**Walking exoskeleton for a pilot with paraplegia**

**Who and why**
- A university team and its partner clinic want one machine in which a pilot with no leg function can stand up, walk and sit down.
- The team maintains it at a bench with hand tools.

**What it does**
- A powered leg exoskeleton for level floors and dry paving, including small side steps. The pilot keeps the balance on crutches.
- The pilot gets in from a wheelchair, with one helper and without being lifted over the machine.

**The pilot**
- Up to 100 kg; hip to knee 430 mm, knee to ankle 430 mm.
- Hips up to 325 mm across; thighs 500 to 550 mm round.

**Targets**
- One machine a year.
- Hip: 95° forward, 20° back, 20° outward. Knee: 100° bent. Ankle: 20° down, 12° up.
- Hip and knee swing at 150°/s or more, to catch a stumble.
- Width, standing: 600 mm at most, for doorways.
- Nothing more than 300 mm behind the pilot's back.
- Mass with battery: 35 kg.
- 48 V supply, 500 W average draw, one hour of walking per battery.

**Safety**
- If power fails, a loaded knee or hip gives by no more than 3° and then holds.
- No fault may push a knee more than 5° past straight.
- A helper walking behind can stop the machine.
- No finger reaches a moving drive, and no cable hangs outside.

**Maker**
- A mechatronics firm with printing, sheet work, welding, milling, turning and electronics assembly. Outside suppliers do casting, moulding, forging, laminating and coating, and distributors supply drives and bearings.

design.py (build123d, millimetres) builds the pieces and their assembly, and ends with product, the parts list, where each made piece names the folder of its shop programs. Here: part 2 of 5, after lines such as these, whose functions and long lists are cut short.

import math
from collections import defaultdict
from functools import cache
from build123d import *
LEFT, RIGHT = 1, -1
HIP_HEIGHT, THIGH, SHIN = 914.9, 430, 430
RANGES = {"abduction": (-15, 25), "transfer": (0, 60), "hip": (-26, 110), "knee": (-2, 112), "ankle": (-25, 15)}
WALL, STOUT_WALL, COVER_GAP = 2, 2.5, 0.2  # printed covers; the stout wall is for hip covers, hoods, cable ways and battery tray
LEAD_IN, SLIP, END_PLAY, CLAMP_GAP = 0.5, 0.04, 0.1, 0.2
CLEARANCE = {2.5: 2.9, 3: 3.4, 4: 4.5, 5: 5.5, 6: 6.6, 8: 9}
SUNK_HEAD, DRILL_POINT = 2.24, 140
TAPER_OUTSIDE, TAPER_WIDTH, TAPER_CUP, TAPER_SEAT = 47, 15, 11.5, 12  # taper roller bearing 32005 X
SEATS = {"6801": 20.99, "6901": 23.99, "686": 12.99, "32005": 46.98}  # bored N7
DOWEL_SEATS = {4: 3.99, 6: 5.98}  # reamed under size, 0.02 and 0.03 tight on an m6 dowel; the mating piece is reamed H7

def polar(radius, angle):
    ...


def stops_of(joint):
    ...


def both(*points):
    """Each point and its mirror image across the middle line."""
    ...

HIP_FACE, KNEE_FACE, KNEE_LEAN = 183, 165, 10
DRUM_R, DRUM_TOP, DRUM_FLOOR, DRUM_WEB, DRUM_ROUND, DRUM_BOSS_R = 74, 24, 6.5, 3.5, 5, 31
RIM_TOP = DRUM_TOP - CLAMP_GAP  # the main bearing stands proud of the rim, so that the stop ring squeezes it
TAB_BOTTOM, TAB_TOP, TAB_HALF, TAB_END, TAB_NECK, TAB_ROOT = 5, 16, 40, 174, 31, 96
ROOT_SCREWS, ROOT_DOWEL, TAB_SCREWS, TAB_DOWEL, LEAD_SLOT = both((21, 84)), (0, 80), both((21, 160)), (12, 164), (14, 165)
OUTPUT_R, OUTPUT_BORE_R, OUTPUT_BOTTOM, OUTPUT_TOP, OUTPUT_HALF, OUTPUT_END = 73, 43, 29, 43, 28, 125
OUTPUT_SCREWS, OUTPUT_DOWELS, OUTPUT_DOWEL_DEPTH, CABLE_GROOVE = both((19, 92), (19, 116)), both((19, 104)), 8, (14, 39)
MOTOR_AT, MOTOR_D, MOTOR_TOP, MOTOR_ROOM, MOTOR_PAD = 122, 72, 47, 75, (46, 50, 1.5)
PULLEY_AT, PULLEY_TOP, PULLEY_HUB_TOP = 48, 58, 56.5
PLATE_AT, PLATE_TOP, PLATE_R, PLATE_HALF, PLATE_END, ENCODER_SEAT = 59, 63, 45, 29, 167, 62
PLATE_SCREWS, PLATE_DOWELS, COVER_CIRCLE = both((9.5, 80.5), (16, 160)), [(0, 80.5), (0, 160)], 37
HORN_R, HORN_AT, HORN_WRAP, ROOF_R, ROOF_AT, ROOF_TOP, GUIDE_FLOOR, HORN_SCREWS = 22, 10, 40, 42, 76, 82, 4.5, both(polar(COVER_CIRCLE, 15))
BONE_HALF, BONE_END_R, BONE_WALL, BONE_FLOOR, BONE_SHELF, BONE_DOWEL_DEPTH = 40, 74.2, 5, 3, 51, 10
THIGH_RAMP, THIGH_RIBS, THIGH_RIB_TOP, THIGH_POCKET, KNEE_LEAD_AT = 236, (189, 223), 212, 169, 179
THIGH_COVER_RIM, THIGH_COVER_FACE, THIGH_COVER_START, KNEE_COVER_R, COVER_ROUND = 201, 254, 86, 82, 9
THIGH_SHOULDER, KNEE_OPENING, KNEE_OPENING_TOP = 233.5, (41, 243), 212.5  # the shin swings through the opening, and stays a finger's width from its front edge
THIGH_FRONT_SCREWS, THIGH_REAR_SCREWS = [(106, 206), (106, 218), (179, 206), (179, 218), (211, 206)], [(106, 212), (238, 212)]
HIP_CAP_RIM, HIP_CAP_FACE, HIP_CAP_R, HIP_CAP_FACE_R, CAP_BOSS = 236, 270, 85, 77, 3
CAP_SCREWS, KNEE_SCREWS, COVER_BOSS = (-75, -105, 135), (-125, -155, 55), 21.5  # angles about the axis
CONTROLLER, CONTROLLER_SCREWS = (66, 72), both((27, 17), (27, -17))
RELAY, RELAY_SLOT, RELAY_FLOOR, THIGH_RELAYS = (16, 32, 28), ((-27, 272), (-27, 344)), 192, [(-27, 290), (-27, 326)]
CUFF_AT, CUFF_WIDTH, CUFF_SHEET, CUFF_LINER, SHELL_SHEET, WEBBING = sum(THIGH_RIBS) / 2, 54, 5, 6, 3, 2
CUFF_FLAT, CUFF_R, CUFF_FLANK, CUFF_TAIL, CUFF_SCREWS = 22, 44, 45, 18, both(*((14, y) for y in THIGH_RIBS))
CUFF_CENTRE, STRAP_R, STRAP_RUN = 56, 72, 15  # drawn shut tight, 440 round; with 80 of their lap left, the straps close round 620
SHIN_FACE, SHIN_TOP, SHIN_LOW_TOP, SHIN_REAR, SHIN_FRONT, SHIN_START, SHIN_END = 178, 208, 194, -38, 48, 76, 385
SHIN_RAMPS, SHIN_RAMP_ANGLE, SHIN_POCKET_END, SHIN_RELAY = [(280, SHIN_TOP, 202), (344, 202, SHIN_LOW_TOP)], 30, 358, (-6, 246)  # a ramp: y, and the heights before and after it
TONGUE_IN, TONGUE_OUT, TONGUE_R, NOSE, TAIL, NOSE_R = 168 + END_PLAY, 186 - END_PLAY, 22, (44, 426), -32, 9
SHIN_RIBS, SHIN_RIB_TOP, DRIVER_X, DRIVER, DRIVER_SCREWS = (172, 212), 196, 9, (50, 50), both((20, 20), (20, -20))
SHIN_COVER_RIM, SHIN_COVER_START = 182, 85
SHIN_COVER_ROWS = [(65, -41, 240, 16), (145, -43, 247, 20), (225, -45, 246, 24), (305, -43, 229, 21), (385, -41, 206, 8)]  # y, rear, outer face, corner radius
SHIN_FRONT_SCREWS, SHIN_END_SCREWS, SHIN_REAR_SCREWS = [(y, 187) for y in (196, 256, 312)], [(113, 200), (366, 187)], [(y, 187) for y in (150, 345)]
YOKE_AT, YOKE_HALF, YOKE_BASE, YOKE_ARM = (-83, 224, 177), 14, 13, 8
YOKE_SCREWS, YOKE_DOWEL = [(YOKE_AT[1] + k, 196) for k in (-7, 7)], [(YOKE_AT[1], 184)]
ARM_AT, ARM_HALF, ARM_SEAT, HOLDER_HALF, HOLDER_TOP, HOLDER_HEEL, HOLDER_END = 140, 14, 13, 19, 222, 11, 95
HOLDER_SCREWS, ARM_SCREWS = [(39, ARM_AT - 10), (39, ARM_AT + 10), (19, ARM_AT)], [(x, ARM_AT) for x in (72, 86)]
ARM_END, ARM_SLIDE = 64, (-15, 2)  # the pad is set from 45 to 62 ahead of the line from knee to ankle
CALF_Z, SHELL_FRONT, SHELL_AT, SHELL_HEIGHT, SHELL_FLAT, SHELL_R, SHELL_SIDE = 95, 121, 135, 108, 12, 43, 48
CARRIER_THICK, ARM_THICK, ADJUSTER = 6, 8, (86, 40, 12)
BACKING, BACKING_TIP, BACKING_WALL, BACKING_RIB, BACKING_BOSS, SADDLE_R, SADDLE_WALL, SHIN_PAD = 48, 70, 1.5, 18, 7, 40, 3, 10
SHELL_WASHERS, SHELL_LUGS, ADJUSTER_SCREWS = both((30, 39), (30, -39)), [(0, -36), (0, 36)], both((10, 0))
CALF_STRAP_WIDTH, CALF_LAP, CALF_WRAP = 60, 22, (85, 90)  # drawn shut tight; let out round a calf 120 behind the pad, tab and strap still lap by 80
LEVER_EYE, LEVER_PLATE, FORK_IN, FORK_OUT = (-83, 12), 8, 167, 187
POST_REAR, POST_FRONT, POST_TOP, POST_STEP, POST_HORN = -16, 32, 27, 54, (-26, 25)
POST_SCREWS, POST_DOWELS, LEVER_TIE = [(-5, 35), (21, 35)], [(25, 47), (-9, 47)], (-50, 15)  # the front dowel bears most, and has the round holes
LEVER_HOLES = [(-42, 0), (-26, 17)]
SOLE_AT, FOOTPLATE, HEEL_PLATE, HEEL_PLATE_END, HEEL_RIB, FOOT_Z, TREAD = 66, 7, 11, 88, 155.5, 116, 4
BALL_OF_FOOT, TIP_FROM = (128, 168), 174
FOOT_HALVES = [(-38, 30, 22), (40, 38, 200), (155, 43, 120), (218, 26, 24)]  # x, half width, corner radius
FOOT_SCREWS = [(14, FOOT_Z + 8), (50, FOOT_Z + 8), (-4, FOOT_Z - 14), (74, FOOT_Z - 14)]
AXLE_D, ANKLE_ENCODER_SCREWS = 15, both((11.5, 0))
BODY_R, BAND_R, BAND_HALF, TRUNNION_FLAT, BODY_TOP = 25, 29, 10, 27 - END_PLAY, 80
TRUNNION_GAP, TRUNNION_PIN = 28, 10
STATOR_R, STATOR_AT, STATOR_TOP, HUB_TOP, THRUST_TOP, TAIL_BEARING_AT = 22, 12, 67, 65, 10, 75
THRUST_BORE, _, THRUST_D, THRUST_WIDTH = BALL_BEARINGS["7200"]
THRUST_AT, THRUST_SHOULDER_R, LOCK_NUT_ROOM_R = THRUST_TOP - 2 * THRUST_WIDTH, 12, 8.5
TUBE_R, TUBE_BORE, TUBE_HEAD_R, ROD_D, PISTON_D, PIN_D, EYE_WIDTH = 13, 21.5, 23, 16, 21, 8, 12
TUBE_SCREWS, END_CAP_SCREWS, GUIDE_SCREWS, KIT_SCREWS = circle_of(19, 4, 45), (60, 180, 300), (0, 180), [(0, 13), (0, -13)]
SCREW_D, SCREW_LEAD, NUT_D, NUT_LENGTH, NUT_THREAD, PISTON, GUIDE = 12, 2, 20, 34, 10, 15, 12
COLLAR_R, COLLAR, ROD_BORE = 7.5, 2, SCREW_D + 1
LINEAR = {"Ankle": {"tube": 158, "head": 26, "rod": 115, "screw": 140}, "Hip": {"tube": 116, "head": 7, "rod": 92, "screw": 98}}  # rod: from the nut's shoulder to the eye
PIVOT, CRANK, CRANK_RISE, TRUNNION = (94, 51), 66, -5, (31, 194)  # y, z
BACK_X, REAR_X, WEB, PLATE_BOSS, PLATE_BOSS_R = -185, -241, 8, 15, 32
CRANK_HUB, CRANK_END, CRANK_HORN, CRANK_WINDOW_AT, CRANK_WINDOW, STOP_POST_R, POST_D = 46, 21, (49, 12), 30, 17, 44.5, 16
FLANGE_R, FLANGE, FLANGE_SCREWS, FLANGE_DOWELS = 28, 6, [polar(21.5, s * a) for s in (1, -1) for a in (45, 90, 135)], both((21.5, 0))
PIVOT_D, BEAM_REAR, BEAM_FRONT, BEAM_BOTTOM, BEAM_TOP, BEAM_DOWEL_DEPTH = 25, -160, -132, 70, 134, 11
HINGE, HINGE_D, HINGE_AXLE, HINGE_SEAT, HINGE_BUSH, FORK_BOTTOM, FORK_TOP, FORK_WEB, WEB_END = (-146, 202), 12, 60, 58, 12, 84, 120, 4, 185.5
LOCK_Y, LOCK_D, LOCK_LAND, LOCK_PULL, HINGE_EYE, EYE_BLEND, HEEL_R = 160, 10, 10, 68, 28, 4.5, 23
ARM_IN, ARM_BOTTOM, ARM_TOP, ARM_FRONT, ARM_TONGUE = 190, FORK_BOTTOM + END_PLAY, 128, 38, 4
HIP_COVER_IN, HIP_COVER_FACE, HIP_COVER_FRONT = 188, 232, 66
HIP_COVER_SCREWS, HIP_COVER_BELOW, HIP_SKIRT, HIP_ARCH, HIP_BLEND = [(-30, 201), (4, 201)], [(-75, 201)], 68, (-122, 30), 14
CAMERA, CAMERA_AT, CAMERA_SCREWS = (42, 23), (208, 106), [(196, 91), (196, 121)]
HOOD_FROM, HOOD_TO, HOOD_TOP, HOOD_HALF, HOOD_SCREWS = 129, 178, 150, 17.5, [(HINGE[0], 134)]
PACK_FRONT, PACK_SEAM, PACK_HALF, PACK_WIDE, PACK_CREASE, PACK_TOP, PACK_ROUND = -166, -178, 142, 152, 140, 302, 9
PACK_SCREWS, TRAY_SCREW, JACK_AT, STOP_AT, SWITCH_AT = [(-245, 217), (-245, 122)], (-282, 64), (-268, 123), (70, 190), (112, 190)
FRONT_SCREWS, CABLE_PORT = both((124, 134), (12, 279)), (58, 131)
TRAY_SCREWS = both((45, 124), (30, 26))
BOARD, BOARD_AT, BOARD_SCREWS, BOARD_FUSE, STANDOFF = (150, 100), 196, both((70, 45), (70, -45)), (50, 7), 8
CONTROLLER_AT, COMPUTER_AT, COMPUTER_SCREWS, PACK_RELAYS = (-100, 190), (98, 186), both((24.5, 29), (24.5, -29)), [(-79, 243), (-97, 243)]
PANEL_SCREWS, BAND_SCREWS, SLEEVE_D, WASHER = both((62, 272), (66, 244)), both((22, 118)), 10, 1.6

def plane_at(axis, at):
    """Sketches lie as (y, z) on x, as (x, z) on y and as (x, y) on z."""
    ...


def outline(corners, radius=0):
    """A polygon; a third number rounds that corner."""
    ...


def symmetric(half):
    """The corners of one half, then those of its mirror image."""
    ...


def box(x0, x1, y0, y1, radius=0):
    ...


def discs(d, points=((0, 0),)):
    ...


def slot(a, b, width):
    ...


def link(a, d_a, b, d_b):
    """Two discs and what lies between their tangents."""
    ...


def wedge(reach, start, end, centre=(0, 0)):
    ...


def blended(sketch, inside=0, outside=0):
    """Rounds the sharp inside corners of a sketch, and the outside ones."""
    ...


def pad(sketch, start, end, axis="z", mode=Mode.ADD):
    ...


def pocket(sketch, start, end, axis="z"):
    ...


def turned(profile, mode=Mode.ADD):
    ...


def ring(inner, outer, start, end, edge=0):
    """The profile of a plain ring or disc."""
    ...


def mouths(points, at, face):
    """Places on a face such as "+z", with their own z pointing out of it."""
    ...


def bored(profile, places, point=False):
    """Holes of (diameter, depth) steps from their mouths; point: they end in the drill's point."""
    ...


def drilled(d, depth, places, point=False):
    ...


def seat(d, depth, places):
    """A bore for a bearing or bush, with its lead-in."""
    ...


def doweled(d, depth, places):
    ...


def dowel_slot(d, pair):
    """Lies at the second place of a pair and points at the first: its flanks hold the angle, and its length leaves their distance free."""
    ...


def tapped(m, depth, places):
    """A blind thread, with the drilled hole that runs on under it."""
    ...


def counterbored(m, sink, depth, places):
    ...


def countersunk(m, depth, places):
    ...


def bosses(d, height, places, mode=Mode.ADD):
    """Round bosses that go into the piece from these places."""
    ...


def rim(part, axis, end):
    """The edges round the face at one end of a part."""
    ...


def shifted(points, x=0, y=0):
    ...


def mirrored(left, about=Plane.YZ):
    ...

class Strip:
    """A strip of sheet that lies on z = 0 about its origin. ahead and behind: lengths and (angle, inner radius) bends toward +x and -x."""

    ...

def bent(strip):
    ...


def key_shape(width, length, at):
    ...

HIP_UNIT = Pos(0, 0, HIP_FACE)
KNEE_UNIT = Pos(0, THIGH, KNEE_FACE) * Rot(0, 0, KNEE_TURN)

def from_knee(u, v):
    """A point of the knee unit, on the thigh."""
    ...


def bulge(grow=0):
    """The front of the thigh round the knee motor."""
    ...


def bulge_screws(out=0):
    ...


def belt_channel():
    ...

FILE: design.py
def thigh_bone(side):
    """Two dowels place each drum, and two its outer plate."""
    inner, low, top = HIP_FACE + TAB_TOP, KNEE_FACE + TAB_TOP, KNEE_FACE + PLATE_AT
    ends = discs(2 * BONE_END_R, [(0, 0), (0, THIGH)])
    plan = outline([(-BONE_HALF, 50), (BONE_HALF, 50), *[(*c, r) for c, r in zip(bulge(), (12, 8, 8, 0))], (-BONE_HALF, THIGH - 50)]) - ends
    hollow = BONE_HALF - BONE_WALL
    with BuildPart() as part:
        pad(plan, low, top)
        pad(plan & box(-BONE_HALF, BONE_HALF, 0, THIGH_POCKET), top, HIP_FACE + BONE_SHELF)
        pad(plan & box(-32.5, 32.5, 0, THIGH_POCKET), top, HIP_FACE + PLATE_AT)
        pocket(outline([(0, low), (THIGH_RAMP + inner - low, low), (THIGH_RAMP, inner), (0, inner)]), -80, 80, "x")
        room = outline([(-hollow, THIGH_POCKET), (hollow, THIGH_POCKET), (hollow, THIGH_RAMP + 10), from_knee(-17, PLATE_END), (-hollow, from_knee(65, PLATE_END)[1])], 5.5)
        pocket(room, THIGH_RIB_TOP, top)
        ribs = [box(-BONE_HALF, BONE_HALF, y - 5, y + 5) for y in THIGH_RIBS]
        pocket(blended(room - ribs[0] - ribs[1], outside=4.5), inner + BONE_FLOOR, top)
        pocket(slot(*RELAY_SLOT, RELAY[0] + 1), RELAY_FLOOR, top)
        for unit in (HIP_UNIT, KNEE_UNIT):
            on = lambda points, at, face: [unit * place for place in mouths(points, at, face)]
            motor_room = discs(MOTOR_ROOM, [(0, MOTOR_AT)]) + slot((0, MOTOR_AT), (0, LEAD_SLOT[1]), LEAD_SLOT[0])
            extrude(unit * Pos(0, 0, TAB_TOP) * motor_room, PULLEY_AT - TAB_TOP, dir=(0, 0, 1), mode=Mode.SUBTRACT)
            extrude(unit * Pos(0, 0, PULLEY_AT - 0.5) * belt_channel(), PLATE_TOP - PULLEY_AT, dir=(0, 0, 1), mode=Mode.SUBTRACT)
            extrude(unit * Pos(0, 0, TAB_TOP) * box(-DRUM_R, DRUM_R, 0, TAB_ROOT + 0.5), RIM_TOP - TAB_TOP, dir=(0, 0, 1), mode=Mode.SUBTRACT)
            tapped(6, 14.5, on(ROOT_SCREWS, RIM_TOP, "-z") + on(TAB_SCREWS, TAB_TOP, "-z"))
            doweled(6, BONE_DOWEL_DEPTH, on([ROOT_DOWEL], RIM_TOP, "-z"))
            extrude(unit * Pos(0, 0, TAB_TOP) * dowel_slot(6, [ROOT_DOWEL, (side * TAB_DOWEL[0], TAB_DOWEL[1])]), BONE_DOWEL_DEPTH, dir=(0, 0, 1), mode=Mode.SUBTRACT)
            tapped(4, 7.5, on(PLATE_SCREWS, PLATE_AT, "+z"))
            doweled(DOWEL_SEATS[4], 6.5, on(PLATE_DOWELS, PLATE_AT, "+z"))
        drilled(5.5, inner + BONE_FLOOR - low, mouths([from_knee(0, KNEE_LEAD_AT)], inner + BONE_FLOOR, "+z"))
        tapped(3, 7, mouths(shifted(CONTROLLER_SCREWS, 0, CUFF_AT), THIGH_RIB_TOP, "+z"))
        drilled(5, THIGH_RIB_TOP - inner, mouths(CUFF_SCREWS, inner, "-z"))
        drilled(3, 8, mouths(THIGH_FRONT_SCREWS, BONE_HALF, "+x") + mouths(THIGH_REAR_SCREWS, -BONE_HALF, "-x"))
        tapped(3, 4.5, bulge_screws())
    return part.part


def make_thigh_bone():
    return thigh_bone(LEFT)


def make_right_thigh_bone():
    return mirrored(thigh_bone(RIGHT))


def thigh_skin(inset):
    """The thigh cover's outside, or with an inset the room in it."""
    half, face, rim_z = BONE_HALF + COVER_GAP + WALL - inset, THIGH_COVER_FACE - inset, THIGH_COVER_RIM - inset
    swell = bulge(COVER_GAP + WALL + 0.2 - inset)
    with BuildPart() as skin:
        pad(blended(box(-half, half, 40, THIGH) + discs(2 * (KNEE_COVER_R - inset), [(0, THIGH)]), 60 + inset), rim_z, face)
        fillet(rim(skin, "z", -1), COVER_ROUND - inset)
        wide = outline([(30, swell[0][1] - 10), (half - 1, swell[0][1] - 4), *swell[1:], (30, swell[3][1])])
        narrow = outline([(30, swell[0][1] - 10), *[(half - 2, y) for _, y in swell], (30, swell[3][1])])
        shoulder = THIGH_SHOULDER - inset
        pad(wide, rim_z, shoulder)
        loft([Pos(0, 0, shoulder) * wide.face(), Pos(0, 0, face - 6) * narrow.face()], ruled=True)
    return skin.part


def cover_screws(angles, centre=0):
    return shifted([polar(COVER_CIRCLE, a) for a in angles], 0, centre)


PRINT_LEAN = Rot(50, 0, 0)  # the thigh cover fits the printer only on the slant


def thigh_cover():
    outer, plate = BONE_HALF + COVER_GAP + WALL, KNEE_FACE + PLATE_TOP
    with BuildPart() as part:
        add(thigh_skin(0))
        add(thigh_skin(WALL), mode=Mode.SUBTRACT)
        pocket(discs(2 * THIGH_COVER_START), 0, 300)
        pocket(wedge(130, *KNEE_OPENING, (0, THIGH)), 0, KNEE_OPENING_TOP)
        pad(discs(10, cover_screws(KNEE_SCREWS, THIGH)), plate, THIGH_COVER_FACE - 1)
        counterbored(3, THIGH_COVER_FACE - plate - COVER_BOSS, THIGH_COVER_FACE - plate, mouths(cover_screws(KNEE_SCREWS, THIGH), THIGH_COVER_FACE, "+z"))
        drilled(CLEARANCE[3], WALL + 1, mouths(THIGH_FRONT_SCREWS, outer, "+x") + mouths(THIGH_REAR_SCREWS, -outer, "-x"))
        bored([(6.5, 0), (6.5, 2), (CLEARANCE[3], 2), (CLEARANCE[3], 5)], bulge_screws(COVER_GAP + WALL + 2))
    return part.part


def make_thigh_cover():
    with BuildPart() as part:
        add(PRINT_LEAN * thigh_cover())
    return part.part


def make_right_thigh_cover():
    return mirrored(make_thigh_cover())


def make_hip_cap():
    """The round cover over the hip unit; it turns with the thigh."""
    section = lambda t: outline([(0, HIP_CAP_RIM - t), (HIP_CAP_R - t, HIP_CAP_RIM - t), (HIP_CAP_R - t, HIP_CAP_RIM + 6, 30 - t), (HIP_CAP_FACE_R - t, HIP_CAP_FACE - t, COVER_ROUND - 2 - t), (0, HIP_CAP_FACE - t)])
    guide = HIP_FACE + ROOF_TOP
    with BuildPart() as part:
        revolve(Plane.XZ * section(0), Axis.Z)
        revolve(Plane.XZ * section(WALL), Axis.Z, mode=Mode.SUBTRACT)
        pocket(box(-BONE_HALF - 1, BONE_HALF + 1, 0, 100), 0, THIGH_COVER_FACE - 1)
        pad(discs(10, cover_screws(CAP_SCREWS)), guide, HIP_CAP_FACE - 1)
        counterbored(3, HIP_CAP_FACE - guide - CAP_BOSS, HIP_CAP_FACE - guide, mouths(cover_screws(CAP_SCREWS), HIP_CAP_FACE, "+z"))
    return part.part


def make_right_hip_cap():
    return mirrored(make_hip_cap())


def cuff_strip(sheet, inset, screw, rivet):
    """Flat on the bone; its two flanks cradle a thigh of up to 190 across, and take the straps."""
    strip = Strip(sheet, CUFF_WIDTH, [CUFF_FLAT, (CUFF_FLANK, CUFF_R - inset), CUFF_TAIL], corner=4)
    strip.holes = [(x, y - CUFF_AT, screw) for x, y in CUFF_SCREWS] + [(way * (strip.reach(1) - CUFF_TAIL / 2), k, rivet) for way in (1, -1) for k in CUFF_RIVETS]
    return strip


def cuff_strap(inner):
    """Riveted on one flank, it runs round the inside of the thigh toward the other; drawn about the start of its half circle."""
    tail, turn = THIGH_CUFF.at(THIGH_CUFF.reach(1)).position, math.radians(90 - CUFF_FLANK)
    radius = (inner - tail.X) / (1 - math.cos(turn))
    straight = CUFF_CENTRE - tail.Z - radius * math.sin(turn)
    strip = Strip(WEBBING, CUFF_WIDTH, [0, (180, inner), STRAP_RUN], [straight, (90 - CUFF_FLANK, radius), CUFF_TAIL], corner=4)
    strip.holes = [(CUFF_TAIL / 2 - strip.reach(-1), k, 4.1) for k in CUFF_RIVETS]
    return strip


CUFF_RIVETS = (-17, 0, 17)
THIGH_CUFF, THIGH_LINER = cuff_strip(CUFF_SHEET, 0, CLEARANCE[5], 4.1), cuff_strip(CUFF_LINER, CUFF_LINER, 11, 8)
THIGH_TAB, THIGH_STRAP = cuff_strap(STRAP_R), cuff_strap(STRAP_R + WEBBING)


def make_thigh_cuff():
    return bent(THIGH_CUFF)


def make_thigh_liner():
    """The heads of screws and rivets lie sunk in it"""
    return bent(THIGH_LINER)


def make_thigh_tab():
    """Hook-faced webbing, riveted to the rear flank."""
    return bent(THIGH_TAB)


def make_thigh_strap():
    """Loop-faced webbing, riveted to the front flank; it laps on the tab."""
    return bent(THIGH_STRAP)


# ---------------------------------------------------------------- shin

def make_shin_bone():
    """Its nose and tail are the ankle's stops."""
    pad_top, floor = KNEE_FACE + OUTPUT_BOTTOM, SHIN_FACE + BONE_FLOOR
    rear, front = SHIN_REAR + BONE_WALL, SHIN_FRONT - BONE_WALL
    plan = outline([(-34, 50), (36, 50), (SHIN_FRONT, 104, 40), (SHIN_FRONT, SHIN_END + 3, 8), (34, SHIN - 10), (-20, SHIN - 9), (SHIN_REAR, SHIN_END + 3, 8), (SHIN_REAR, 116, 40)])
    plan = blended(plan + discs(2 * TONGUE_R, [(0, SHIN)]) + slot((TAIL, NOSE[1]), NOSE, 2 * NOSE_R), 4.5) - discs(2 * SHIN_START)
    ramp = SHIN_FACE - TONGUE_IN
    ramps = [p for y, high, low in SHIN_RAMPS for p in ((y, high), (y + (high - low) / math.tan(math.radians(SHIN_RAMP_ANGLE)), low))]
    side = [(0, SHIN_FACE), (SHIN_END + 2, SHIN_FACE), (SHIN_END + 2 + ramp, TONGUE_IN), (SHIN + 40, TONGUE_IN), (SHIN + 40, TONGUE_OUT), (SHIN_END + 6, TONGUE_OUT),
            (SHIN_END + 6, SHIN_LOW_TOP), *ramps[::-1], (0, SHIN_TOP)]
    with BuildPart() as part:
        pad(plan, TONGUE_IN, SHIN_TOP)
        pad(outline(side), -80, 80, "x", Mode.INTERSECT)
        pocket(box(-OUTPUT_HALF - SLIP, OUTPUT_HALF + SLIP, 40, OUTPUT_END + 0.5, 6.5), pad_top, SHIN_TOP)
        pocket(box(-60, 60, 40, SHIN_START + 1), pad_top, SHIN_TOP)  # for the rounds at the arm's root
        pocket(slot((0, 93), (0, 113), 17), floor, pad_top)
        pocket(slot((0, OUTPUT_END - 5), (0, OUTPUT_END + 15), CABLE_GROOVE[0]), KNEE_FACE + CABLE_GROOVE[1], SHIN_TOP)
        boss, past, heel = rear + 15, YOKE_AT[1] + 22, HOLDER_HEEL - 1  # behind the yoke, and beside the arm holder
        room = outline([(rear, 131), (heel, 131), (heel, 161), (front, 161), (front, past), (boss, past), (boss, 206), (rear, 206)], 4.5)
        pocket(room, SHIN_RIB_TOP, SHIN_TOP)
        (a, b), rib = SHIN_RIBS, 4.5
        pocket(box(rear, heel, 131, a - rib, 4.5) + box(rear, front, a + rib, b - rib - 1.5, 4.5), floor, SHIN_TOP)
        pocket(outline([(boss, b + rib), (front, b + rib), (front, SHIN_POCKET_END), (rear, SHIN_POCKET_END), (rear, past), (boss, past)], 4.5), floor, SHIN_TOP)
        counterbored(6, 8, pad_top - SHIN_FACE, mouths(OUTPUT_SCREWS, SHIN_FACE, "-z"))
        doweled(6, OUTPUT_DOWEL_DEPTH, mouths(OUTPUT_DOWELS[:1], pad_top, "+z"))
        pocket(dowel_slot(6, OUTPUT_DOWELS), pad_top - OUTPUT_DOWEL_DEPTH, pad_top)
        tapped(3, 7, mouths(shifted(DRIVER_SCREWS, DRIVER_X, sum(SHIN_RIBS) / 2), SHIN_RIB_TOP, "+z"))
        tapped(6, 14, mouths(HOLDER_SCREWS, SHIN_TOP, "+z"))
        seat(AXLE_D, TONGUE_OUT - TONGUE_IN, mouths([(0, SHIN)], TONGUE_OUT, "+z"))
        drilled(8, TONGUE_OUT - TONGUE_IN, mouths([NOSE], TONGUE_OUT, "+z"))
        tapped(6, 15, mouths(YOKE_SCREWS, SHIN_REAR, "-x"))
        doweled(DOWEL_SEATS[6], 8, mouths(YOKE_DOWEL, SHIN_REAR, "-x"))
        drilled(3, BONE_WALL + 1, mouths(SHIN_FRONT_SCREWS, SHIN_FRONT, "+x") + mouths(SHIN_REAR_SCREWS, SHIN_REAR, "-x"))
        tapped(3, 7, mouths(SHIN_END_SCREWS, SHIN_FRONT, "+x"))
        drilled(4, TONGUE_R, mouths([(0, (TONGUE_IN + TONGUE_OUT) / 2)], SHIN + TONGUE_R, "+y"))
    return part.part


def make_right_shin_bone():
    return mirrored(make_shin_bone())

def shin_skin(inset):
    front = SHIN_FRONT + COVER_GAP + WALL - inset
    with BuildPart() as skin:
        loft([(plane_at("y", y) * outline([(rear + inset, SHIN_COVER_RIM - inset), (front, SHIN_COVER_RIM - inset), (front, face - inset * 1.04, r - inset), (rear + inset, face - inset * 1.04, r * 0.8 - inset)])).face()
              for y, rear, face, r in SHIN_COVER_ROWS])
    return skin.part


def make_shin_cover():
    front, rear = SHIN_FRONT + COVER_GAP + WALL, SHIN_REAR - COVER_GAP - WALL
    with BuildPart() as room:
        add(shin_skin(WALL))
        pocket(discs(2 * (SHIN_COVER_START + WALL)) + box(-80, 80, SHIN_END - WALL, SHIN), 0, 300)
    with BuildPart() as part:
        add(shin_skin(0))
        pocket(discs(2 * SHIN_COVER_START), 0, 300)
        add(room.part, mode=Mode.SUBTRACT)
        pocket(box(SHIN_REAR - COVER_GAP, SHIN_FRONT + COVER_GAP - 0.1, 0, 100), 0, SHIN_TOP + 3)
        pocket(box(SHIN_REAR - COVER_GAP, SHIN_FRONT + COVER_GAP - 0.1, SHIN_END - 10, SHIN), 0, SHIN_LOW_TOP + 0.5)
        pocket(box(22, 38, SHIN_END - 10, SHIN), 0, SHIN_LOW_TOP + 7)  # leads of the foot
        pocket(box(-60, -30, YOKE_AT[1] - YOKE_HALF - 1, YOKE_AT[1] + YOKE_HALF + 1), 0, 214)
        pocket(box(-60, -30, 168, 184), 0, 218)  # leads of the ankle motor
        pocket(box(40, 60, ARM_AT - HOLDER_HALF - 1, ARM_AT + HOLDER_HALF + 1), 0, HOLDER_TOP + 1)
        bosses(9.5, WALL + 1.5, mouths(SHIN_REAR_SCREWS, rear - 1.5, "-x"))
        bored([(6.5, 0), (6.5, 5), (CLEARANCE[3], 5), (CLEARANCE[3], 6 + WALL)], mouths(SHIN_REAR_SCREWS, rear - 5, "-x"))
        drilled(CLEARANCE[3], WALL + 1, mouths(SHIN_FRONT_SCREWS + SHIN_END_SCREWS, front, "+x"))
    return part.part


def make_right_shin_cover():
    return mirrored(make_shin_cover())


def make_yoke():
    """Carries the ankle actuator in its trunnions; drawn about them."""
    base, gap = SHIN_REAR - YOKE_AT[0], TRUNNION_GAP
    with BuildPart() as part:
        pad(outline([(base, -gap - YOKE_ARM, 12), (base, gap + YOKE_ARM, 2), (-YOKE_HALF, gap + YOKE_ARM, 2), (-YOKE_HALF, gap, 2), (base - YOKE_BASE, gap, 3.5),
                     (base - YOKE_BASE, -gap, 8), (-YOKE_HALF, -gap, 2), (-YOKE_HALF, -gap - YOKE_ARM, 2)]), -YOKE_HALF, YOKE_HALF, "y")
        drilled(PIN_D + 2, 2 * (gap + YOKE_ARM), mouths([(0, 0)], gap + YOKE_ARM, "+z"))
        counterbored(6, 6.5, YOKE_BASE, mouths(shifted(YOKE_SCREWS, -YOKE_AT[1], -YOKE_AT[2]), base - YOKE_BASE, "-x"))
        drilled(6, YOKE_BASE, mouths(shifted(YOKE_DOWEL, -YOKE_AT[1], -YOKE_AT[2]), base, "+x"))
    return part.part


def make_arm_holder():
    """The shell's arm slides in it fore and aft; drawn about its middle line."""
    with BuildPart() as part:
        pad(box(HOLDER_HEEL, HOLDER_END, -HOLDER_HALF, HOLDER_HALF, 3), SHIN_TOP, HOLDER_TOP)
        pad(box(SHIN_FRONT + 4, HOLDER_END, -HOLDER_HALF, HOLDER_HALF, 3) - box(0, 200, -ARM_HALF - 0.1, ARM_HALF + 0.1), SHIN_TOP - ARM_THICK, SHIN_TOP)
        drilled(CLEARANCE[6], HOLDER_TOP - SHIN_TOP, mouths(shifted(HOLDER_SCREWS, 0, -ARM_AT), HOLDER_TOP, "+z"))
        slide = [(x + way, 0) for (x, _), way in zip(ARM_SCREWS, ARM_SLIDE)]
        pocket(slot(*slide, 10.5), HOLDER_TOP - 4, HOLDER_TOP)
        pocket(slot(*slide, CLEARANCE[5]), SHIN_TOP, HOLDER_TOP)
    return part.part


ARM_REAR, ADJUSTER_SEAT = SHELL_FRONT + CARRIER_THICK, 6.5


def make_shell_arm():
    front, inner, end = ARM_REAR + ARM_THICK, SHIN_TOP - ARM_SEAT, CALF_Z - 26
    with BuildPart() as part:
        pad(outline([(ARM_END, SHIN_TOP), (HOLDER_END + 5, SHIN_TOP, 6), (front, 140, 10), (front, end), (ARM_REAR, end), (ARM_REAR, 126, 8), (HOLDER_END - 2, inner, 7), (ARM_END, inner)]), -ARM_HALF, ARM_HALF, "y")
        drilled(5, ARM_SEAT, mouths(shifted(ARM_SCREWS, 0, -ARM_AT), SHIN_TOP, "+z"))
        pocket(slot((0, CALF_Z - 18), (0, CALF_Z + 18), CLEARANCE[5]), ARM_REAR, front, "x")
    return part.part


def make_adjuster():
    """The clamp that sets the shell sideways on its arm."""
    length, height, thick = ADJUSTER
    with BuildPart() as part:
        pad(box(-length / 2, length / 2, -height / 2, height / 2, 13), 0, thick)
        pad(box(-length / 2, length / 2, -height / 2, height / 2, 13) - box(-length, length, -ARM_HALF - 0.1, ARM_HALF + 0.1), -5, 0)
        pocket(box(-length / 2 + 9, length / 2 - 9, -height / 2 + 8, height / 2 - 8, 7), thick - 8, thick)
        pad(slot(*ADJUSTER_SCREWS, 11), thick - 8, ADJUSTER_SEAT)
        drilled(CLEARANCE[5], thick, mouths(ADJUSTER_SCREWS, ADJUSTER_SEAT, "+z"))
    return part.part


def make_shell_carrier():
    with BuildPart() as part:
        pad(blended(slot(*SHELL_LUGS, 22) + box(-18, 18, -ARM_HALF, ARM_HALF, 3), 3.5), 0, CARRIER_THICK)
        drilled(5, CARRIER_THICK, mouths(ADJUSTER_SCREWS, CARRIER_THICK, "+z"))
        countersunk(4, CARRIER_THICK, mouths(SHELL_LUGS, CARRIER_THICK, "+z"))
    return part.part


SHELL_HOLES = SHELL_WASHERS + shifted(SHELL_LUGS, 0, ARM_AT - SHELL_AT)
SHIN_SHELL = Strip(SHELL_SHEET, SHELL_HEIGHT, [SHELL_FLAT, (90, SHELL_R), SHELL_SIDE], corner=12)
CALF_RIVETS = [(side * (SHIN_SHELL.reach(1) - CALF_LAP / 2), k) for side in (1, -1) for k in (-16, 16)]
SHIN_SHELL.holes = [(*p, CLEARANCE[4]) for p in SHELL_HOLES] + [(*p, 4.1) for p in CALF_RIVETS]
CALF_TAB = Strip(WEBBING, CALF_STRAP_WIDTH, [SHELL_FLAT, (90, SHELL_R + SHELL_SHEET), CALF_LAP], [SHELL_FLAT, (CALF_WRAP[0], SHELL_R + SHELL_SHEET - WEBBING)], corner=4)
CALF_STRAP = Strip(WEBBING, CALF_STRAP_WIDTH, [SHELL_FLAT, (90, SHELL_R + SHELL_SHEET), CALF_LAP + WEBBING], [SHELL_FLAT, (CALF_WRAP[1], SHELL_R + SHELL_SHEET + WEBBING)], corner=4)
CALF_TAB.holes, CALF_STRAP.holes = ([(strip.reach(1) - CALF_LAP / 2, k, 4.1) for k in (-16, 16)] for strip in (CALF_TAB, CALF_STRAP))
SHIN_LINER = Strip(SHIN_PAD, SHELL_HEIGHT - 8, [SHELL_FLAT, (55, SADDLE_R - SHIN_PAD), 1])
SHELL_WASHER = [(CLEARANCE[4] / 2, 0), (10, 0), (10, 3, 1), (SUNK_HEAD * 2, 3), (CLEARANCE[4] / 2, 3 - SUNK_HEAD * 2 + CLEARANCE[4] / 2)]


def make_shin_shell():
    return bent(SHIN_SHELL)


def make_calf_tab():
    """Hook-faced webbing, riveted to one side of the shell."""
    return bent(CALF_TAB)


def make_calf_strap():
    """Loop-faced webbing, riveted to the other side; it laps on the tab behind the calf."""
    return bent(CALF_STRAP)


def make_shin_liner():
    return bent(SHIN_LINER)


def make_shell_backing():
    """A hollow block, open below, that fills the front of the shell and brings the pad back to the shin. It takes the shell's screws in brass inserts"""
    trough = lambda r, floor, grow: outline(symmetric([(SHELL_FLAT + r + grow, floor - grow, r + grow), (SHELL_FLAT + r + grow, 200)]))
    block = lambda wall, saddle: (trough(SHELL_R, 0, -wall) & box(-80, 80, -1, BACKING_TIP - wall)) - trough(SADDLE_R, BACKING, saddle)
    rooms = block(BACKING_WALL, SADDLE_WALL) - Sketch([box(x - 1, x + 1, 0, BACKING_TIP).face() for x in (BACKING_RIB, -BACKING_RIB)])
    half, seats = SHIN_LINER.width / 2, [Pos(0, 0, -SHELL_SHEET) * SHIN_SHELL.at(*p, SHELL_SHEET + BACKING_BOSS) for p in SHELL_HOLES]
    with BuildPart() as part:
        pad(block(0, 0), -half, half, "y")
        pocket(rooms, BACKING_WALL - half, half, "y")
        bosses(10, BACKING_BOSS - 1, seats)
        drilled(5, BACKING_BOSS + 1, seats)
    return part.part


def make_shell_washer():
    with BuildPart() as part:
        turned(SHELL_WASHER)
    return part.part


# ---------------------------------------------------------------- foot

def lever_plate():
    leg = outline([(POST_REAR, POST_STEP - 0.5, 2), (POST_FRONT, POST_STEP - 0.5, 2), (POST_FRONT, 3), (POST_REAR, 3)])
    return blended(link((POST_FRONT - 26, 3), 52, LEVER_EYE, 22) + leg, 6.5)


def make_inner_lever():
    with BuildPart() as part:
        pad(lever_plate(), 0, LEVER_PLATE)
        seat(AXLE_D + 2, LEVER_PLATE, mouths([(0, 0)], LEVER_PLATE, "+z"))
        drilled(PIN_D, LEVER_PLATE, mouths([LEVER_EYE], 0, "-z"))
        drilled(6, LEVER_PLATE, mouths(POST_SCREWS + POST_DOWELS[:1], 0, "-z"))
        pocket(dowel_slot(6, POST_DOWELS), 0, LEVER_PLATE)
        drilled(5, LEVER_PLATE, mouths([LEVER_TIE], 0, "-z"))
    return part.part


def make_outer_lever():
    with BuildPart() as part:
        pad(lever_plate(), 0, LEVER_PLATE)
        seat(AXLE_D + 2, LEVER_PLATE, mouths([(0, 0)], 0, "-z"))
        drilled(PIN_D, LEVER_PLATE, mouths([LEVER_EYE], 0, "-z"))
        drilled(6, LEVER_PLATE, mouths(POST_DOWELS[:1], 0, "-z"))
        pocket(dowel_slot(6, POST_DOWELS), 0, LEVER_PLATE)
        drilled(2.5, LEVER_PLATE, mouths(ANKLE_ENCODER_SCREWS, 0, "-z"))
        drilled(4.5, LEVER_PLATE, mouths(LEVER_HOLES, 0, "-z"))
        countersunk(6, LEVER_PLATE, mouths(POST_SCREWS, LEVER_PLATE, "+z"))
        countersunk(5, LEVER_PLATE, mouths([LEVER_TIE], LEVER_PLATE, "+z"))
    return part.part


def make_right_outer_lever():
    return mirrored(make_outer_lever())


LEVER_SPACER = ring(CLEARANCE[5] / 2, 6, 0, FORK_OUT - FORK_IN, LEAD_IN)
ANKLE_AXLE = ring(0, (AXLE_D - SLIP) / 2, FORK_IN - LEVER_PLATE, FORK_OUT + LEVER_PLATE - 0.5, LEAD_IN)
HEEL_AT = SOLE_AT + FOOTPLATE


def make_lever_spacer():
    with BuildPart() as part:
        turned(LEVER_SPACER)
    return part.part


def make_ankle_axle():
    with BuildPart() as part:
        turned(ANKLE_AXLE)
        drilled(6.1, 2.5, mouths([(0, 0)], ANKLE_AXLE[2][1], "+z"))
        pocket(box(AXLE_D / 2 - 1, AXLE_D, TONGUE_IN + 5, TONGUE_OUT - 5), -AXLE_D, AXLE_D, "x")  # flat for the set screw
    return part.part


def post_profile():
    """Its horns meet the shin's tail and nose just past the ends of the ankle's range"""
    under, (down, up) = NOSE[1] + NOSE_R - SHIN, stops_of("ankle")
    meets = lambda angle, x: (x, (under + x * math.sin(math.radians(angle))) / math.cos(math.radians(angle)))
    horns = [meets(up, POST_FRONT), meets(up, 0), meets(down, 0), meets(down, POST_HORN[0]), POST_HORN, (POST_REAR, POST_HORN[1], 8)]
    return outline([(POST_REAR, POST_STEP), (POST_FRONT, POST_STEP), *horns]) - discs(2 * POST_TOP)


def make_foot_bracket():
    """The heel plate flares into the post, and a rib beside the footplate doubles its neck."""
    bottom = HEEL_AT + HEEL_PLATE
    foot = FORK_OUT - (bottom - POST_STEP) * math.tan(math.radians(30))
    heel = outline([(POST_REAR, FOOT_Z - 32, 8), (HEEL_PLATE_END, FOOT_Z - 36, 8), (HEEL_PLATE_END, FOOT_Z + 24, 12), (POST_FRONT, FOOT_Z + 54, 8.5), (POST_FRONT, FORK_OUT), (POST_REAR, FORK_OUT)])
    with BuildPart() as part:
        pad(post_profile(), FORK_IN, FORK_OUT)
        pad(box(POST_REAR, POST_FRONT, FORK_IN - LEVER_PLATE, FORK_OUT), POST_STEP, HEEL_AT, "y")
        pad(heel, HEEL_AT, bottom, "y")
        pad(heel & box(POST_REAR, HEEL_PLATE_END, HEEL_RIB, FORK_OUT), SOLE_AT, HEEL_AT, "y")
        pocket(outline([(POST_STEP, FORK_OUT), (bottom, FORK_OUT), (bottom, foot)]), POST_REAR, HEEL_PLATE_END, "x")
        drilled(CLEARANCE[6], FORK_OUT - FORK_IN, mouths(POST_SCREWS, FORK_OUT, "+z"))
        drilled(DOWEL_SEATS[6], FORK_OUT - FORK_IN, mouths(POST_DOWELS, FORK_OUT, "+z"))
        drilled(5, HEEL_PLATE, mouths(FOOT_SCREWS, HEEL_AT, "-y"))
    return part.part


def make_right_foot_bracket():
    return mirrored(make_foot_bracket())


def foot_outline(inset=0):
    side = [(x + inset * ((k == 0) - (k == len(FOOT_HALVES) - 1)), half - inset, r - inset) for k, (x, half, r) in enumerate(FOOT_HALVES)]
    return outline(side + [(x, -half, r) for x, half, r in side[::-1]])


def foot_screws():
    return shifted(FOOT_SCREWS, 0, -FOOT_Z)


def make_footplate():
    with BuildPart() as part:
        pad(foot_outline(), 0, FOOTPLATE)
        countersunk(5, FOOTPLATE, mouths(foot_screws(), FOOTPLATE, "+z"))
    return part.part


def make_right_footplate():
    return mirrored(make_footplate(), Plane.XZ)


def heel_tread():
    return box(POST_REAR, POST_REAR + 58, -26, 26, 4)


def heel_block():
    """Behind the bracket; the heel strikes on it."""
    return blended(foot_outline() & box(-60, POST_REAR, -60, 60), outside=2)


def toe_tread():
    """Under the ball of the foot, and level with the heel, so that the foot stands flat"""
    return blended(foot_outline(5) & box(*BALL_OF_FOOT, -60, 60), outside=6)


def tip_tread():
    """The foot rolls onto it as it pushes off."""
    return blended(foot_outline(5) & box(TIP_FROM, 300, -60, 60), outside=6)


def make_heel_tread():
    with BuildPart() as part:
        pad(heel_tread(), 0, TREAD)
    return part.part


def make_heel_block():
    with BuildPart() as part:
        pad(heel_block(), 0, HEEL_PLATE + TREAD)
    return part.part


def make_toe_tread():
    with BuildPart() as part:
        pad(toe_tread(), 0, HEEL_PLATE + TREAD)
    return part.part


def make_tip_tread():
    with BuildPart() as part:
        pad(tip_tread(), 0, TREAD)
    return part.part


# ---------------------------------------------------------------- linear unit

ACTUATOR_BODY = [(THRUST_D / 2, -BAND_HALF, LEAD_IN), (BAND_R, -BAND_HALF, 1), (BAND_R, BAND_HALF, 1), (BODY_R, BAND_HALF), (BODY_R, BODY_TOP), (STATOR_R, BODY_TOP, LEAD_IN),
                 (STATOR_R, STATOR_AT), (THRUST_SHOULDER_R, STATOR_AT), (THRUST_SHOULDER_R, THRUST_TOP), (THRUST_D / 2, THRUST_TOP)]
END_CAP = [(LOCK_NUT_ROOM_R, BODY_TOP - 10), (STATOR_R - SLIP / 2, BODY_TOP - 10, LEAD_IN), (STATOR_R - SLIP / 2, BODY_TOP), (BODY_R, BODY_TOP), (BODY_R, BODY_TOP + 3, 1),
           (5.5, BODY_TOP + 3), (5.5, BODY_TOP + 0.5), (SEATS["686"] / 2, BODY_TOP + 0.5), (SEATS["686"] / 2, TAIL_BEARING_AT, LEAD_IN), (LOCK_NUT_ROOM_R, TAIL_BEARING_AT)]  # its bearing stands free of the floor
ROTOR_HUB = [(4 + SLIP / 2, THRUST_TOP), (8.5, THRUST_TOP, LEAD_IN), (8.5, STATOR_AT + 2), (8, STATOR_AT + 2), (8, HUB_TOP, LEAD_IN), (4 + SLIP / 2, HUB_TOP)]
GUIDE_BUSH = [(ROD_D / 2 + 0.08, -2, LEAD_IN), (TUBE_R, -2, LEAD_IN), (TUBE_R, 0), (TUBE_BORE / 2 + 0.03, 0), (TUBE_BORE / 2 + 0.03, GUIDE, LEAD_IN), (ROD_D / 2 + 0.08, GUIDE, LEAD_IN)]
LEAD_HOLE = (17, 0)


def radial(angles, radius, z):
    return [Rot(0, 0, a) * place for a in angles for place in mouths([(0, z)], radius, "+x")]


def make_actuator_body():
    with BuildPart() as part:
        turned(ACTUATOR_BODY)
        for side in (1, -1):
            pocket(box(-BAND_R, BAND_R, side * TRUNNION_FLAT, side * 2 * BAND_R), -BAND_HALF, BAND_HALF)
        drilled(6, TRUNNION_FLAT - THRUST_SHOULDER_R, mouths([(0, 0)], TRUNNION_FLAT, "+y") + mouths([(0, 0)], -TRUNNION_FLAT, "-y"))  # tapped through and deburred; the pins end short of the bearings
        tapped(4, 11, mouths(TUBE_SCREWS, -BAND_HALF, "-z"))
        countersunk(3, BODY_R - STATOR_R + 1, radial(END_CAP_SCREWS, BODY_R, BODY_TOP - 5))
    return part.part


def make_end_cap():
    with BuildPart() as part:
        turned(END_CAP)
        tapped(3, 7, radial(END_CAP_SCREWS, STATOR_R - SLIP / 2, BODY_TOP - 5))
        tapped(3, 6, mouths(KIT_SCREWS, BODY_TOP + 3, "+z"))
        drilled(6, 13, mouths([LEAD_HOLE], BODY_TOP + 3, "+z"))
    return part.part


def make_rotor_hub():
    with BuildPart() as part:
        turned(ROTOR_HUB)
        pocket(box(-1, 1, 0, 5), THRUST_TOP, HUB_TOP)  # keyway DIN 6885, 2 wide
    return part.part


def tube_head(joint):
    return -BAND_HALF - LINEAR[joint]["head"]


def tube_profile(joint):
    """Its spigot sits in the thrust bearings' seat and clamps their outer rings, so its head stands just clear of the body."""
    end, spigot, face = -LINEAR[joint]["tube"] + 2, (THRUST_D - SLIP) / 2, -BAND_HALF - CLAMP_GAP
    return [(TUBE_BORE / 2, end, LEAD_IN), (TUBE_R, end), (TUBE_R, tube_head(joint)), (TUBE_HEAD_R, tube_head(joint), LEAD_IN), (TUBE_HEAD_R, face), (spigot, face), (spigot, THRUST_AT, 0.3), (TUBE_BORE / 2, THRUST_AT, LEAD_IN)]


def actuator_tube(joint):
    with BuildPart() as part:
        turned(tube_profile(joint))
        drilled(CLEARANCE[4], LINEAR[joint]["head"], mouths(TUBE_SCREWS, tube_head(joint), "-z"))
        drilled(3, 3, radial(GUIDE_SCREWS, TUBE_R, tube_profile(joint)[0][1] + GUIDE / 2))
    return part.part


def make_ankle_tube():
    return actuator_tube("Ankle")


def make_hip_tube():
    return actuator_tube("Hip")


def rod_profile(joint):
    """About the eye. The ball nut's nose M18x1 screws into the piston."""
    top = LINEAR[joint]["rod"]
    return [(0, -8.5), (ROD_D / 2, -8.5, 3), (ROD_D / 2, top - PISTON), (PISTON_D / 2, top - PISTON, LEAD_IN), (PISTON_D / 2, top, LEAD_IN),
            (9, top), (9, top - NUT_THREAD), (8.5, top - NUT_THREAD), (8.5, top - NUT_THREAD - 2), (ROD_BORE / 2, top - NUT_THREAD - 2), (ROD_BORE / 2, 14.4), (0, 12)]


def actuator_rod(joint):
    with BuildPart() as part:
        turned(rod_profile(joint))
        for side in (1, -1):
            pocket(box(-ROD_D, ROD_D, side * EYE_WIDTH / 2, side * ROD_D), -10, 11)
        seat(PIN_D + 2, EYE_WIDTH, mouths([(0, 0)], EYE_WIDTH / 2, "+y"))
    return part.part


def make_ankle_rod():
    return actuator_rod("Ankle")


def make_hip_rod():
    return actuator_rod("Hip")


def make_guide_bush():
    with BuildPart() as part:
        turned(GUIDE_BUSH)
        drilled(3.1, 4, radial(GUIDE_SCREWS, TUBE_BORE / 2 + 0.5, GUIDE / 2))  # the tube's set screws reach into these
    return part.part


# ---------------------------------------------------------------- pelvis

PIVOTS, MID_X = both(PIVOT), (BACK_X + REAR_X) / 2
PLATE_HALF_WIDTH = PACK_HALF - WALL - 4
CRANK_FLANK = 180 - CRANK_RISE - math.degrees(math.acos((CRANK_HUB - CRANK_END) / 2 / CRANK))  # the way its upper flank faces
STOP_POST_ANGLE = CRANK_FLANK + stops_of("abduction")[0] + math.degrees(math.acos((CRANK_HUB + POST_D) / 2 / STOP_POST_R))
STOP_POST = shifted([polar(STOP_POST_R, STOP_POST_ANGLE)], *PIVOT)[0]
POSTS = both(STOP_POST, (122, 102), (86, 268)) + [(0, 108)]


def frame_plate(face, way, windows):
    """The web and bearing bosses that both plates of the pelvis have; way: where the bosses stand."""
    edge = PLATE_HALF_WIDTH
    plan = outline(symmetric([(PIVOT[0], PIVOT[1] - PLATE_BOSS_R), (PIVOT[0], PIVOT[1]), (PIVOT[0] + PLATE_BOSS_R, PIVOT[1]), (edge, 94, 20), (edge, 226, 4), (119, 228, 7), (100, 288, 14)]))
    side = "+x" if way > 0 else "-x"
    pad(plan + discs(2 * PLATE_BOSS_R, PIVOTS), face, face + way * WEB, "x")
    pad(discs(2 * PLATE_BOSS_R, PIVOTS), face, face + way * PLATE_BOSS, "x")
    for window in windows:
        for s in (1, -1) if all(y > 0 for y, _ in window) else (1,):
            pocket(outline([(s * y, z) for y, z in window], 7), face, face + way * WEB, "x")
    seat(SEATS["32005"], TAPER_SEAT, mouths(PIVOTS, face + way * PLATE_BOSS, side))
    pocket(discs(42, PIVOTS), face, face + way * PLATE_BOSS, "x")
    seat(PIN_D + 2, WEB, mouths(both(TRUNNION), face, "-x" if way > 0 else "+x"))
    bored([(10, 0), (10, 2.5), (CLEARANCE[6], 2.5), (CLEARANCE[6], WEB)], mouths(POSTS, face, "-x" if way > 0 else "+x"))


def make_backplate():
    windows = [[(-52, 34), (52, 34), (52, 70), (0, 96), (-52, 70)], [(35, 102), (104, 102), (112, 144), (35, 144)], [(-24, 132), (24, 132), (16, 182), (-16, 182)],
               [(-18, 206), (18, 206), (48, 214), (50, 268), (-50, 268), (-48, 214)], [(82, 164), (116, 164), (116, 208), (82, 208)]]
    with BuildPart() as part:
        frame_plate(BACK_X, 1, windows)
        drilled(3, WEB, mouths(FRONT_SCREWS + shifted(CONTROLLER_SCREWS, *CONTROLLER_AT), BACK_X, "-x"))
        drilled(2.5, WEB, mouths(shifted(COMPUTER_SCREWS, *COMPUTER_AT), BACK_X, "-x"))
        countersunk(6, WEB, mouths(PANEL_SCREWS + BAND_SCREWS, BACK_X, "-x"))
    return part.part


def pivot_readhead_screws(side):
    return [(side * (PIVOT[0] + k), PIVOT[1] + 36) for k in (-8, 8)]


def make_rear_plate():
    windows = [[(-52, 36), (52, 36), (52, 70), (0, 96), (-52, 70)], [(56, 100), (106, 100), (116, 132), (116, 208), (82, 208), (82, 138), (56, 138)], [(-44, 132), (44, 132), (60, 181), (-60, 181)],
               [(-60, 207), (60, 207), (60, 300), (-60, 300)], [(79, 222), (110, 222), (99, 255), (79, 255)], [(14, 102), (47, 85), (47, 115), (14, 122)]]
    with BuildPart() as part:
        frame_plate(REAR_X, -1, windows)
        drilled(3, WEB, mouths(shifted(BOARD_SCREWS, 0, BOARD_AT), REAR_X, "+x"))
        drilled(5.5, WEB, mouths(shifted(CONTROLLER_SCREWS, *CONTROLLER_AT) + shifted(COMPUTER_SCREWS, *COMPUTER_AT), REAR_X, "+x"))  # a driver reaches the boards' screws through these
        drilled(4, WEB, mouths(TRAY_SCREWS, REAR_X, "+x"))
        drilled(2.5, WEB, mouths(pivot_readhead_screws(LEFT) + pivot_readhead_screws(RIGHT), REAR_X, "+x"))
        tapped(3, 7, mouths(PACK_SCREWS, PLATE_HALF_WIDTH, "+y") + mouths(PACK_SCREWS[:1], -PLATE_HALF_WIDTH, "-y"))
    return part.part


POST = [(0, -2), (5 - SLIP / 2, -2, LEAD_IN), (5 - SLIP / 2, 0), (POST_D / 2, 0), (POST_D / 2, BACK_X - REAR_X), (5 - SLIP / 2, BACK_X - REAR_X), (5 - SLIP / 2, BACK_X - REAR_X + 2, LEAD_IN), (0, BACK_X - REAR_X + 2)]
SHAFT_END, SHAFT_SHOULDER = REAR_X - PLATE_BOSS + TAPER_SEAT - TAPER_WIDTH, BACK_X + PLATE_BOSS - TAPER_SEAT + TAPER_WIDTH
PIVOT_SHAFT = [(0, SHAFT_END + CLAMP_GAP), (PIVOT_D / 2, SHAFT_END + CLAMP_GAP, LEAD_IN), (PIVOT_D / 2, SHAFT_SHOULDER), (16, SHAFT_SHOULDER), (16, BEAM_REAR - FLANGE),
               (FLANGE_R, BEAM_REAR - FLANGE, LEAD_IN), (FLANGE_R, BEAM_REAR, LEAD_IN), (PIVOT_D / 2, BEAM_REAR), (PIVOT_D / 2, BEAM_REAR + 4, LEAD_IN), (0, BEAM_REAR + 4)]
END_WASHER = [(CLEARANCE[8] / 2, -4.5), (16, -4.5, LEAD_IN), (16, 0, LEAD_IN), (SUNK_HEAD * 4, 0), (CLEARANCE[8] / 2, CLEARANCE[8] / 2 - SUNK_HEAD * 4)]
PIVOT_SPACER = ring((PIVOT_D + 0.1) / 2, 16, 0, 13, 0.3)  # faced to fit, so that the end washer just preloads the taper rollers
AXLE_SCREW = (HINGE[0], (FORK_TOP + BEAM_TOP) / 2)
CRANK_HALF, CRANK_CHEEK, FORK_GAP, CRANK_PIN = 18, 16, 20, polar(CRANK, 180 - CRANK_RISE)


def spacer(profile, depth):
    with BuildPart() as part:
        turned(profile)
        tapped(6, depth, mouths([(0, 0)], profile[0][1], "-z") + mouths([(0, 0)], profile[-1][1], "+z"))
    return part.part


def make_frame_post():
    return spacer(POST, 17)


def make_pivot_shaft():
    """Its flange is screwed and doweled to the hip beam. Drawn along z, which is the pelvis's x."""
    with BuildPart() as part:
        turned(PIVOT_SHAFT)
        tapped(8, 18, mouths([(0, 0)], PIVOT_SHAFT[0][1], "-z"))
        drilled(11, 72, mouths([(0, 0)], PIVOT_SHAFT[-1][1], "+z"), point=True)
        drilled(6, FLANGE, mouths(FLANGE_SCREWS, BEAM_REAR, "+z"))
        drilled(DOWEL_SEATS[6], FLANGE, mouths(FLANGE_DOWELS, BEAM_REAR, "+z"))
        for side in (1, -1):
            pocket(key_shape(8, 2 * CRANK_HALF, MID_X), side * (PIVOT_D / 2 - 4), side * PIVOT_D, "y")  # keyways DIN 6885
    return part.part


def make_end_washer():
    with BuildPart() as part:
        turned(END_WASHER)
    return part.part


def make_pivot_spacer():
    with BuildPart() as part:
        turned(PIVOT_SPACER)
    return part.part


def make_crank():
    """About the abduction axis, with the actuator's pin on -x. Its flank and its horn meet a frame post just past the ends of the range."""
    (reach, tip), facing_post = CRANK_HORN, STOP_POST_ANGLE - math.degrees(math.asin(POST_D / 2 / STOP_POST_R)) - stops_of("abduction")[1]
    horn = Rot(0, 0, facing_post) * (link((0, 0), CRANK_HUB, (reach - tip, 0), 2 * tip) & box(-CRANK_HUB, reach + 1, -CRANK_HUB, 0))
    on_flank = lambda angle: polar(CRANK_HUB / 2 / math.cos(math.radians(angle - CRANK_FLANK)), angle)
    throat = outline([(0, 0), polar(reach - tip, facing_post - 5), polar(reach - tip, facing_post), (*on_flank(facing_post), 8.5), on_flank(STOP_POST_ANGLE)])
    with BuildPart() as part:
        pad(link((0, 0), CRANK_HUB, CRANK_PIN, CRANK_END) + horn + throat, -CRANK_CHEEK, CRANK_CHEEK)
        pad(discs(42), -CRANK_HALF, CRANK_HALF)
        pocket(box(-CRANK - 20, -CRANK + 24, -FORK_GAP / 2, FORK_GAP / 2, 5.5), -30, 30, "y")
        pocket(discs(PIVOT_D + SLIP) + box(-4, 4, -PIVOT_D / 2 - 3.3, PIVOT_D / 2 + 3.3), -CRANK_HALF, CRANK_HALF)
        drilled(PIN_D, 2 * CRANK_CHEEK, mouths([CRANK_PIN], CRANK_CHEEK, "+z"))
        drilled(CRANK_WINDOW, 2 * CRANK_CHEEK, mouths([polar(CRANK_WINDOW_AT, 180 - CRANK_RISE)], CRANK_CHEEK, "+z"))  # lightens it
    return part.part


def make_right_crank():
    return mirrored(make_crank())

def make_hip_beam():
    """Swings with the abduction shaft; its fork is the transfer hinge."""
    end = HINGE[1] + 14
    plan = outline([(PIVOT[0] - 20, PIVOT[1] + 10), (116, BEAM_TOP, 12), (end, BEAM_TOP), (end, BEAM_BOTTOM), (136, BEAM_BOTTOM, 16), (PIVOT[0] + 18, PIVOT[1] - 14)])
    with BuildPart() as part:
        pad(blended(plan + discs(2 * FLANGE_R + 2, [PIVOT]), 9), BEAM_REAR, BEAM_FRONT, "x")
        chamfer(part.edges().filter_by(Axis.Z).group_by(Axis.Y)[-1], 7)
        pocket(box(LOCK_Y - 18, end + 20, FORK_BOTTOM, FORK_TOP, 5.5), BEAM_REAR + FORK_WEB, BEAM_FRONT, "x")
        pocket(box(WEB_END, end + 20, FORK_BOTTOM, FORK_TOP, 5.5), BEAM_REAR, BEAM_FRONT, "x")
        pocket(outline([(97, 86), (120, 84), (132, 92), (130, 118), (116, 120)], 5.5), BEAM_REAR + FORK_WEB, BEAM_FRONT, "x")
        seat(PIVOT_D + SLIP, BEAM_FRONT - BEAM_REAR, mouths([PIVOT], BEAM_REAR, "-x"))
        counterbored(6, 9, BEAM_FRONT - BEAM_REAR, mouths(shifted(FLANGE_SCREWS, *PIVOT), BEAM_FRONT, "+x"))
        for place in shifted(FLANGE_DOWELS, *PIVOT):  # the shaft's spigot centres the beam, and the dowels only turn it
            pocket(dowel_slot(6, [PIVOT, place]), BEAM_REAR, BEAM_REAR + BEAM_DOWEL_DEPTH, "x")
        bored([(HINGE_D, 0), (HINGE_D, HINGE_SEAT), (6.6, HINGE_SEAT), (6.6, BEAM_TOP - BEAM_BOTTOM)], mouths([HINGE], BEAM_TOP, "+z"))  # a drift pushes the axle out
        drilled(4, end - HINGE[1], mouths([AXLE_SCREW], end, "+y"))
        drilled(LOCK_D, BEAM_TOP - BEAM_BOTTOM, mouths([(HINGE[0], LOCK_Y)], BEAM_TOP, "+z"))
        tapped(3, 7, mouths(HOOD_SCREWS, BEAM_TOP, "+z"))
    return part.part


def make_right_hip_beam():
    return mirrored(make_hip_beam(), Plane.XZ)


def hip_arm(side):
    """Swings out on the transfer hinge. Its tail rests on the fork's web when shut, and its heel meets the web's end when open."""
    outer, (hx, hy), web = HIP_FACE + OUTPUT_BOTTOM, HINGE, BEAM_REAR + FORK_WEB + END_PLAY
    corner = Vector(BEAM_REAR - hx, WEB_END - hy)
    heel = math.degrees(math.atan2(corner.Y, corner.X)) % 360 - RANGES["transfer"][1]
    about = lambda r, a: (hx + polar(r, a)[0], hy + polar(r, a)[1])
    tail = [(hx + 30, outer), (hx + 30, ARM_IN), (BEAM_FRONT, ARM_IN, 4.5), (BEAM_FRONT, LOCK_Y - 11, 6), (web, LOCK_Y - 11, 2)]
    eye, top = outline([*tail, (web, hy), (hx, outer)]) + discs(HINGE_EYE, [HINGE]), FORK_TOP - END_PLAY
    faces = lambda p: mouths([p], top, "+z") + mouths([p], ARM_BOTTOM, "-z")
    with BuildPart() as part:
        pad(box(hx + 18, ARM_FRONT, ARM_IN, outer), ARM_BOTTOM, ARM_TOP)
        pad(blended(eye, EYE_BLEND), ARM_BOTTOM, top)
        pad(blended(eye + outline([HINGE, about(HEEL_R, heel), about(HEEL_R, heel - 14), about(HINGE_EYE / 2 - 1, 95)]), EYE_BLEND), FORK_BOTTOM + 6, FORK_TOP - 6)
        seat(HINGE_D + 2, top - ARM_BOTTOM - 1, faces(HINGE))
        drilled(LOCK_D, top - ARM_BOTTOM, mouths([(hx, LOCK_Y)], top, "+z"))
        drilled(LOCK_D + 1, (top - ARM_BOTTOM - LOCK_LAND) / 2, faces((hx, LOCK_Y)))  # the pin bears only in the middle, so that the leg's weight doesn't bind it
        pocket(box(hx + 36, -36, ARM_BOTTOM + 9, ARM_TOP - 6, 6.5), outer - 6, outer, "y")
        counterbored(6, 9, outer - ARM_IN, mouths(OUTPUT_SCREWS, ARM_IN, "-y"))
        doweled(6, OUTPUT_DOWEL_DEPTH, mouths(OUTPUT_DOWELS[:1], outer, "+y"))
        pocket(dowel_slot(6, OUTPUT_DOWELS), outer - OUTPUT_DOWEL_DEPTH, outer, "y")
        tapped(3, 6.5, mouths(HIP_COVER_SCREWS, ARM_TOP, "+z") + mouths(HIP_COVER_BELOW, ARM_BOTTOM, "-z"))
        if side == LEFT:
            tapped(3, 7.5, mouths(CAMERA_SCREWS, ARM_FRONT, "+x"))
        else:  # a tongue shuts the cover's empty end
            pad(blended(box(0, ARM_FRONT, ARM_IN, outer) + box(0, HIP_COVER_FRONT, ARM_IN, ARM_IN + ARM_TONGUE), 8.5) & box(ARM_FRONT, 100, 0, 300), ARM_BOTTOM, ARM_TOP)
    return part.part


def make_hip_arm():
    return hip_arm(LEFT)


def make_right_hip_arm():
    return mirrored(hip_arm(RIGHT), Plane.XZ)
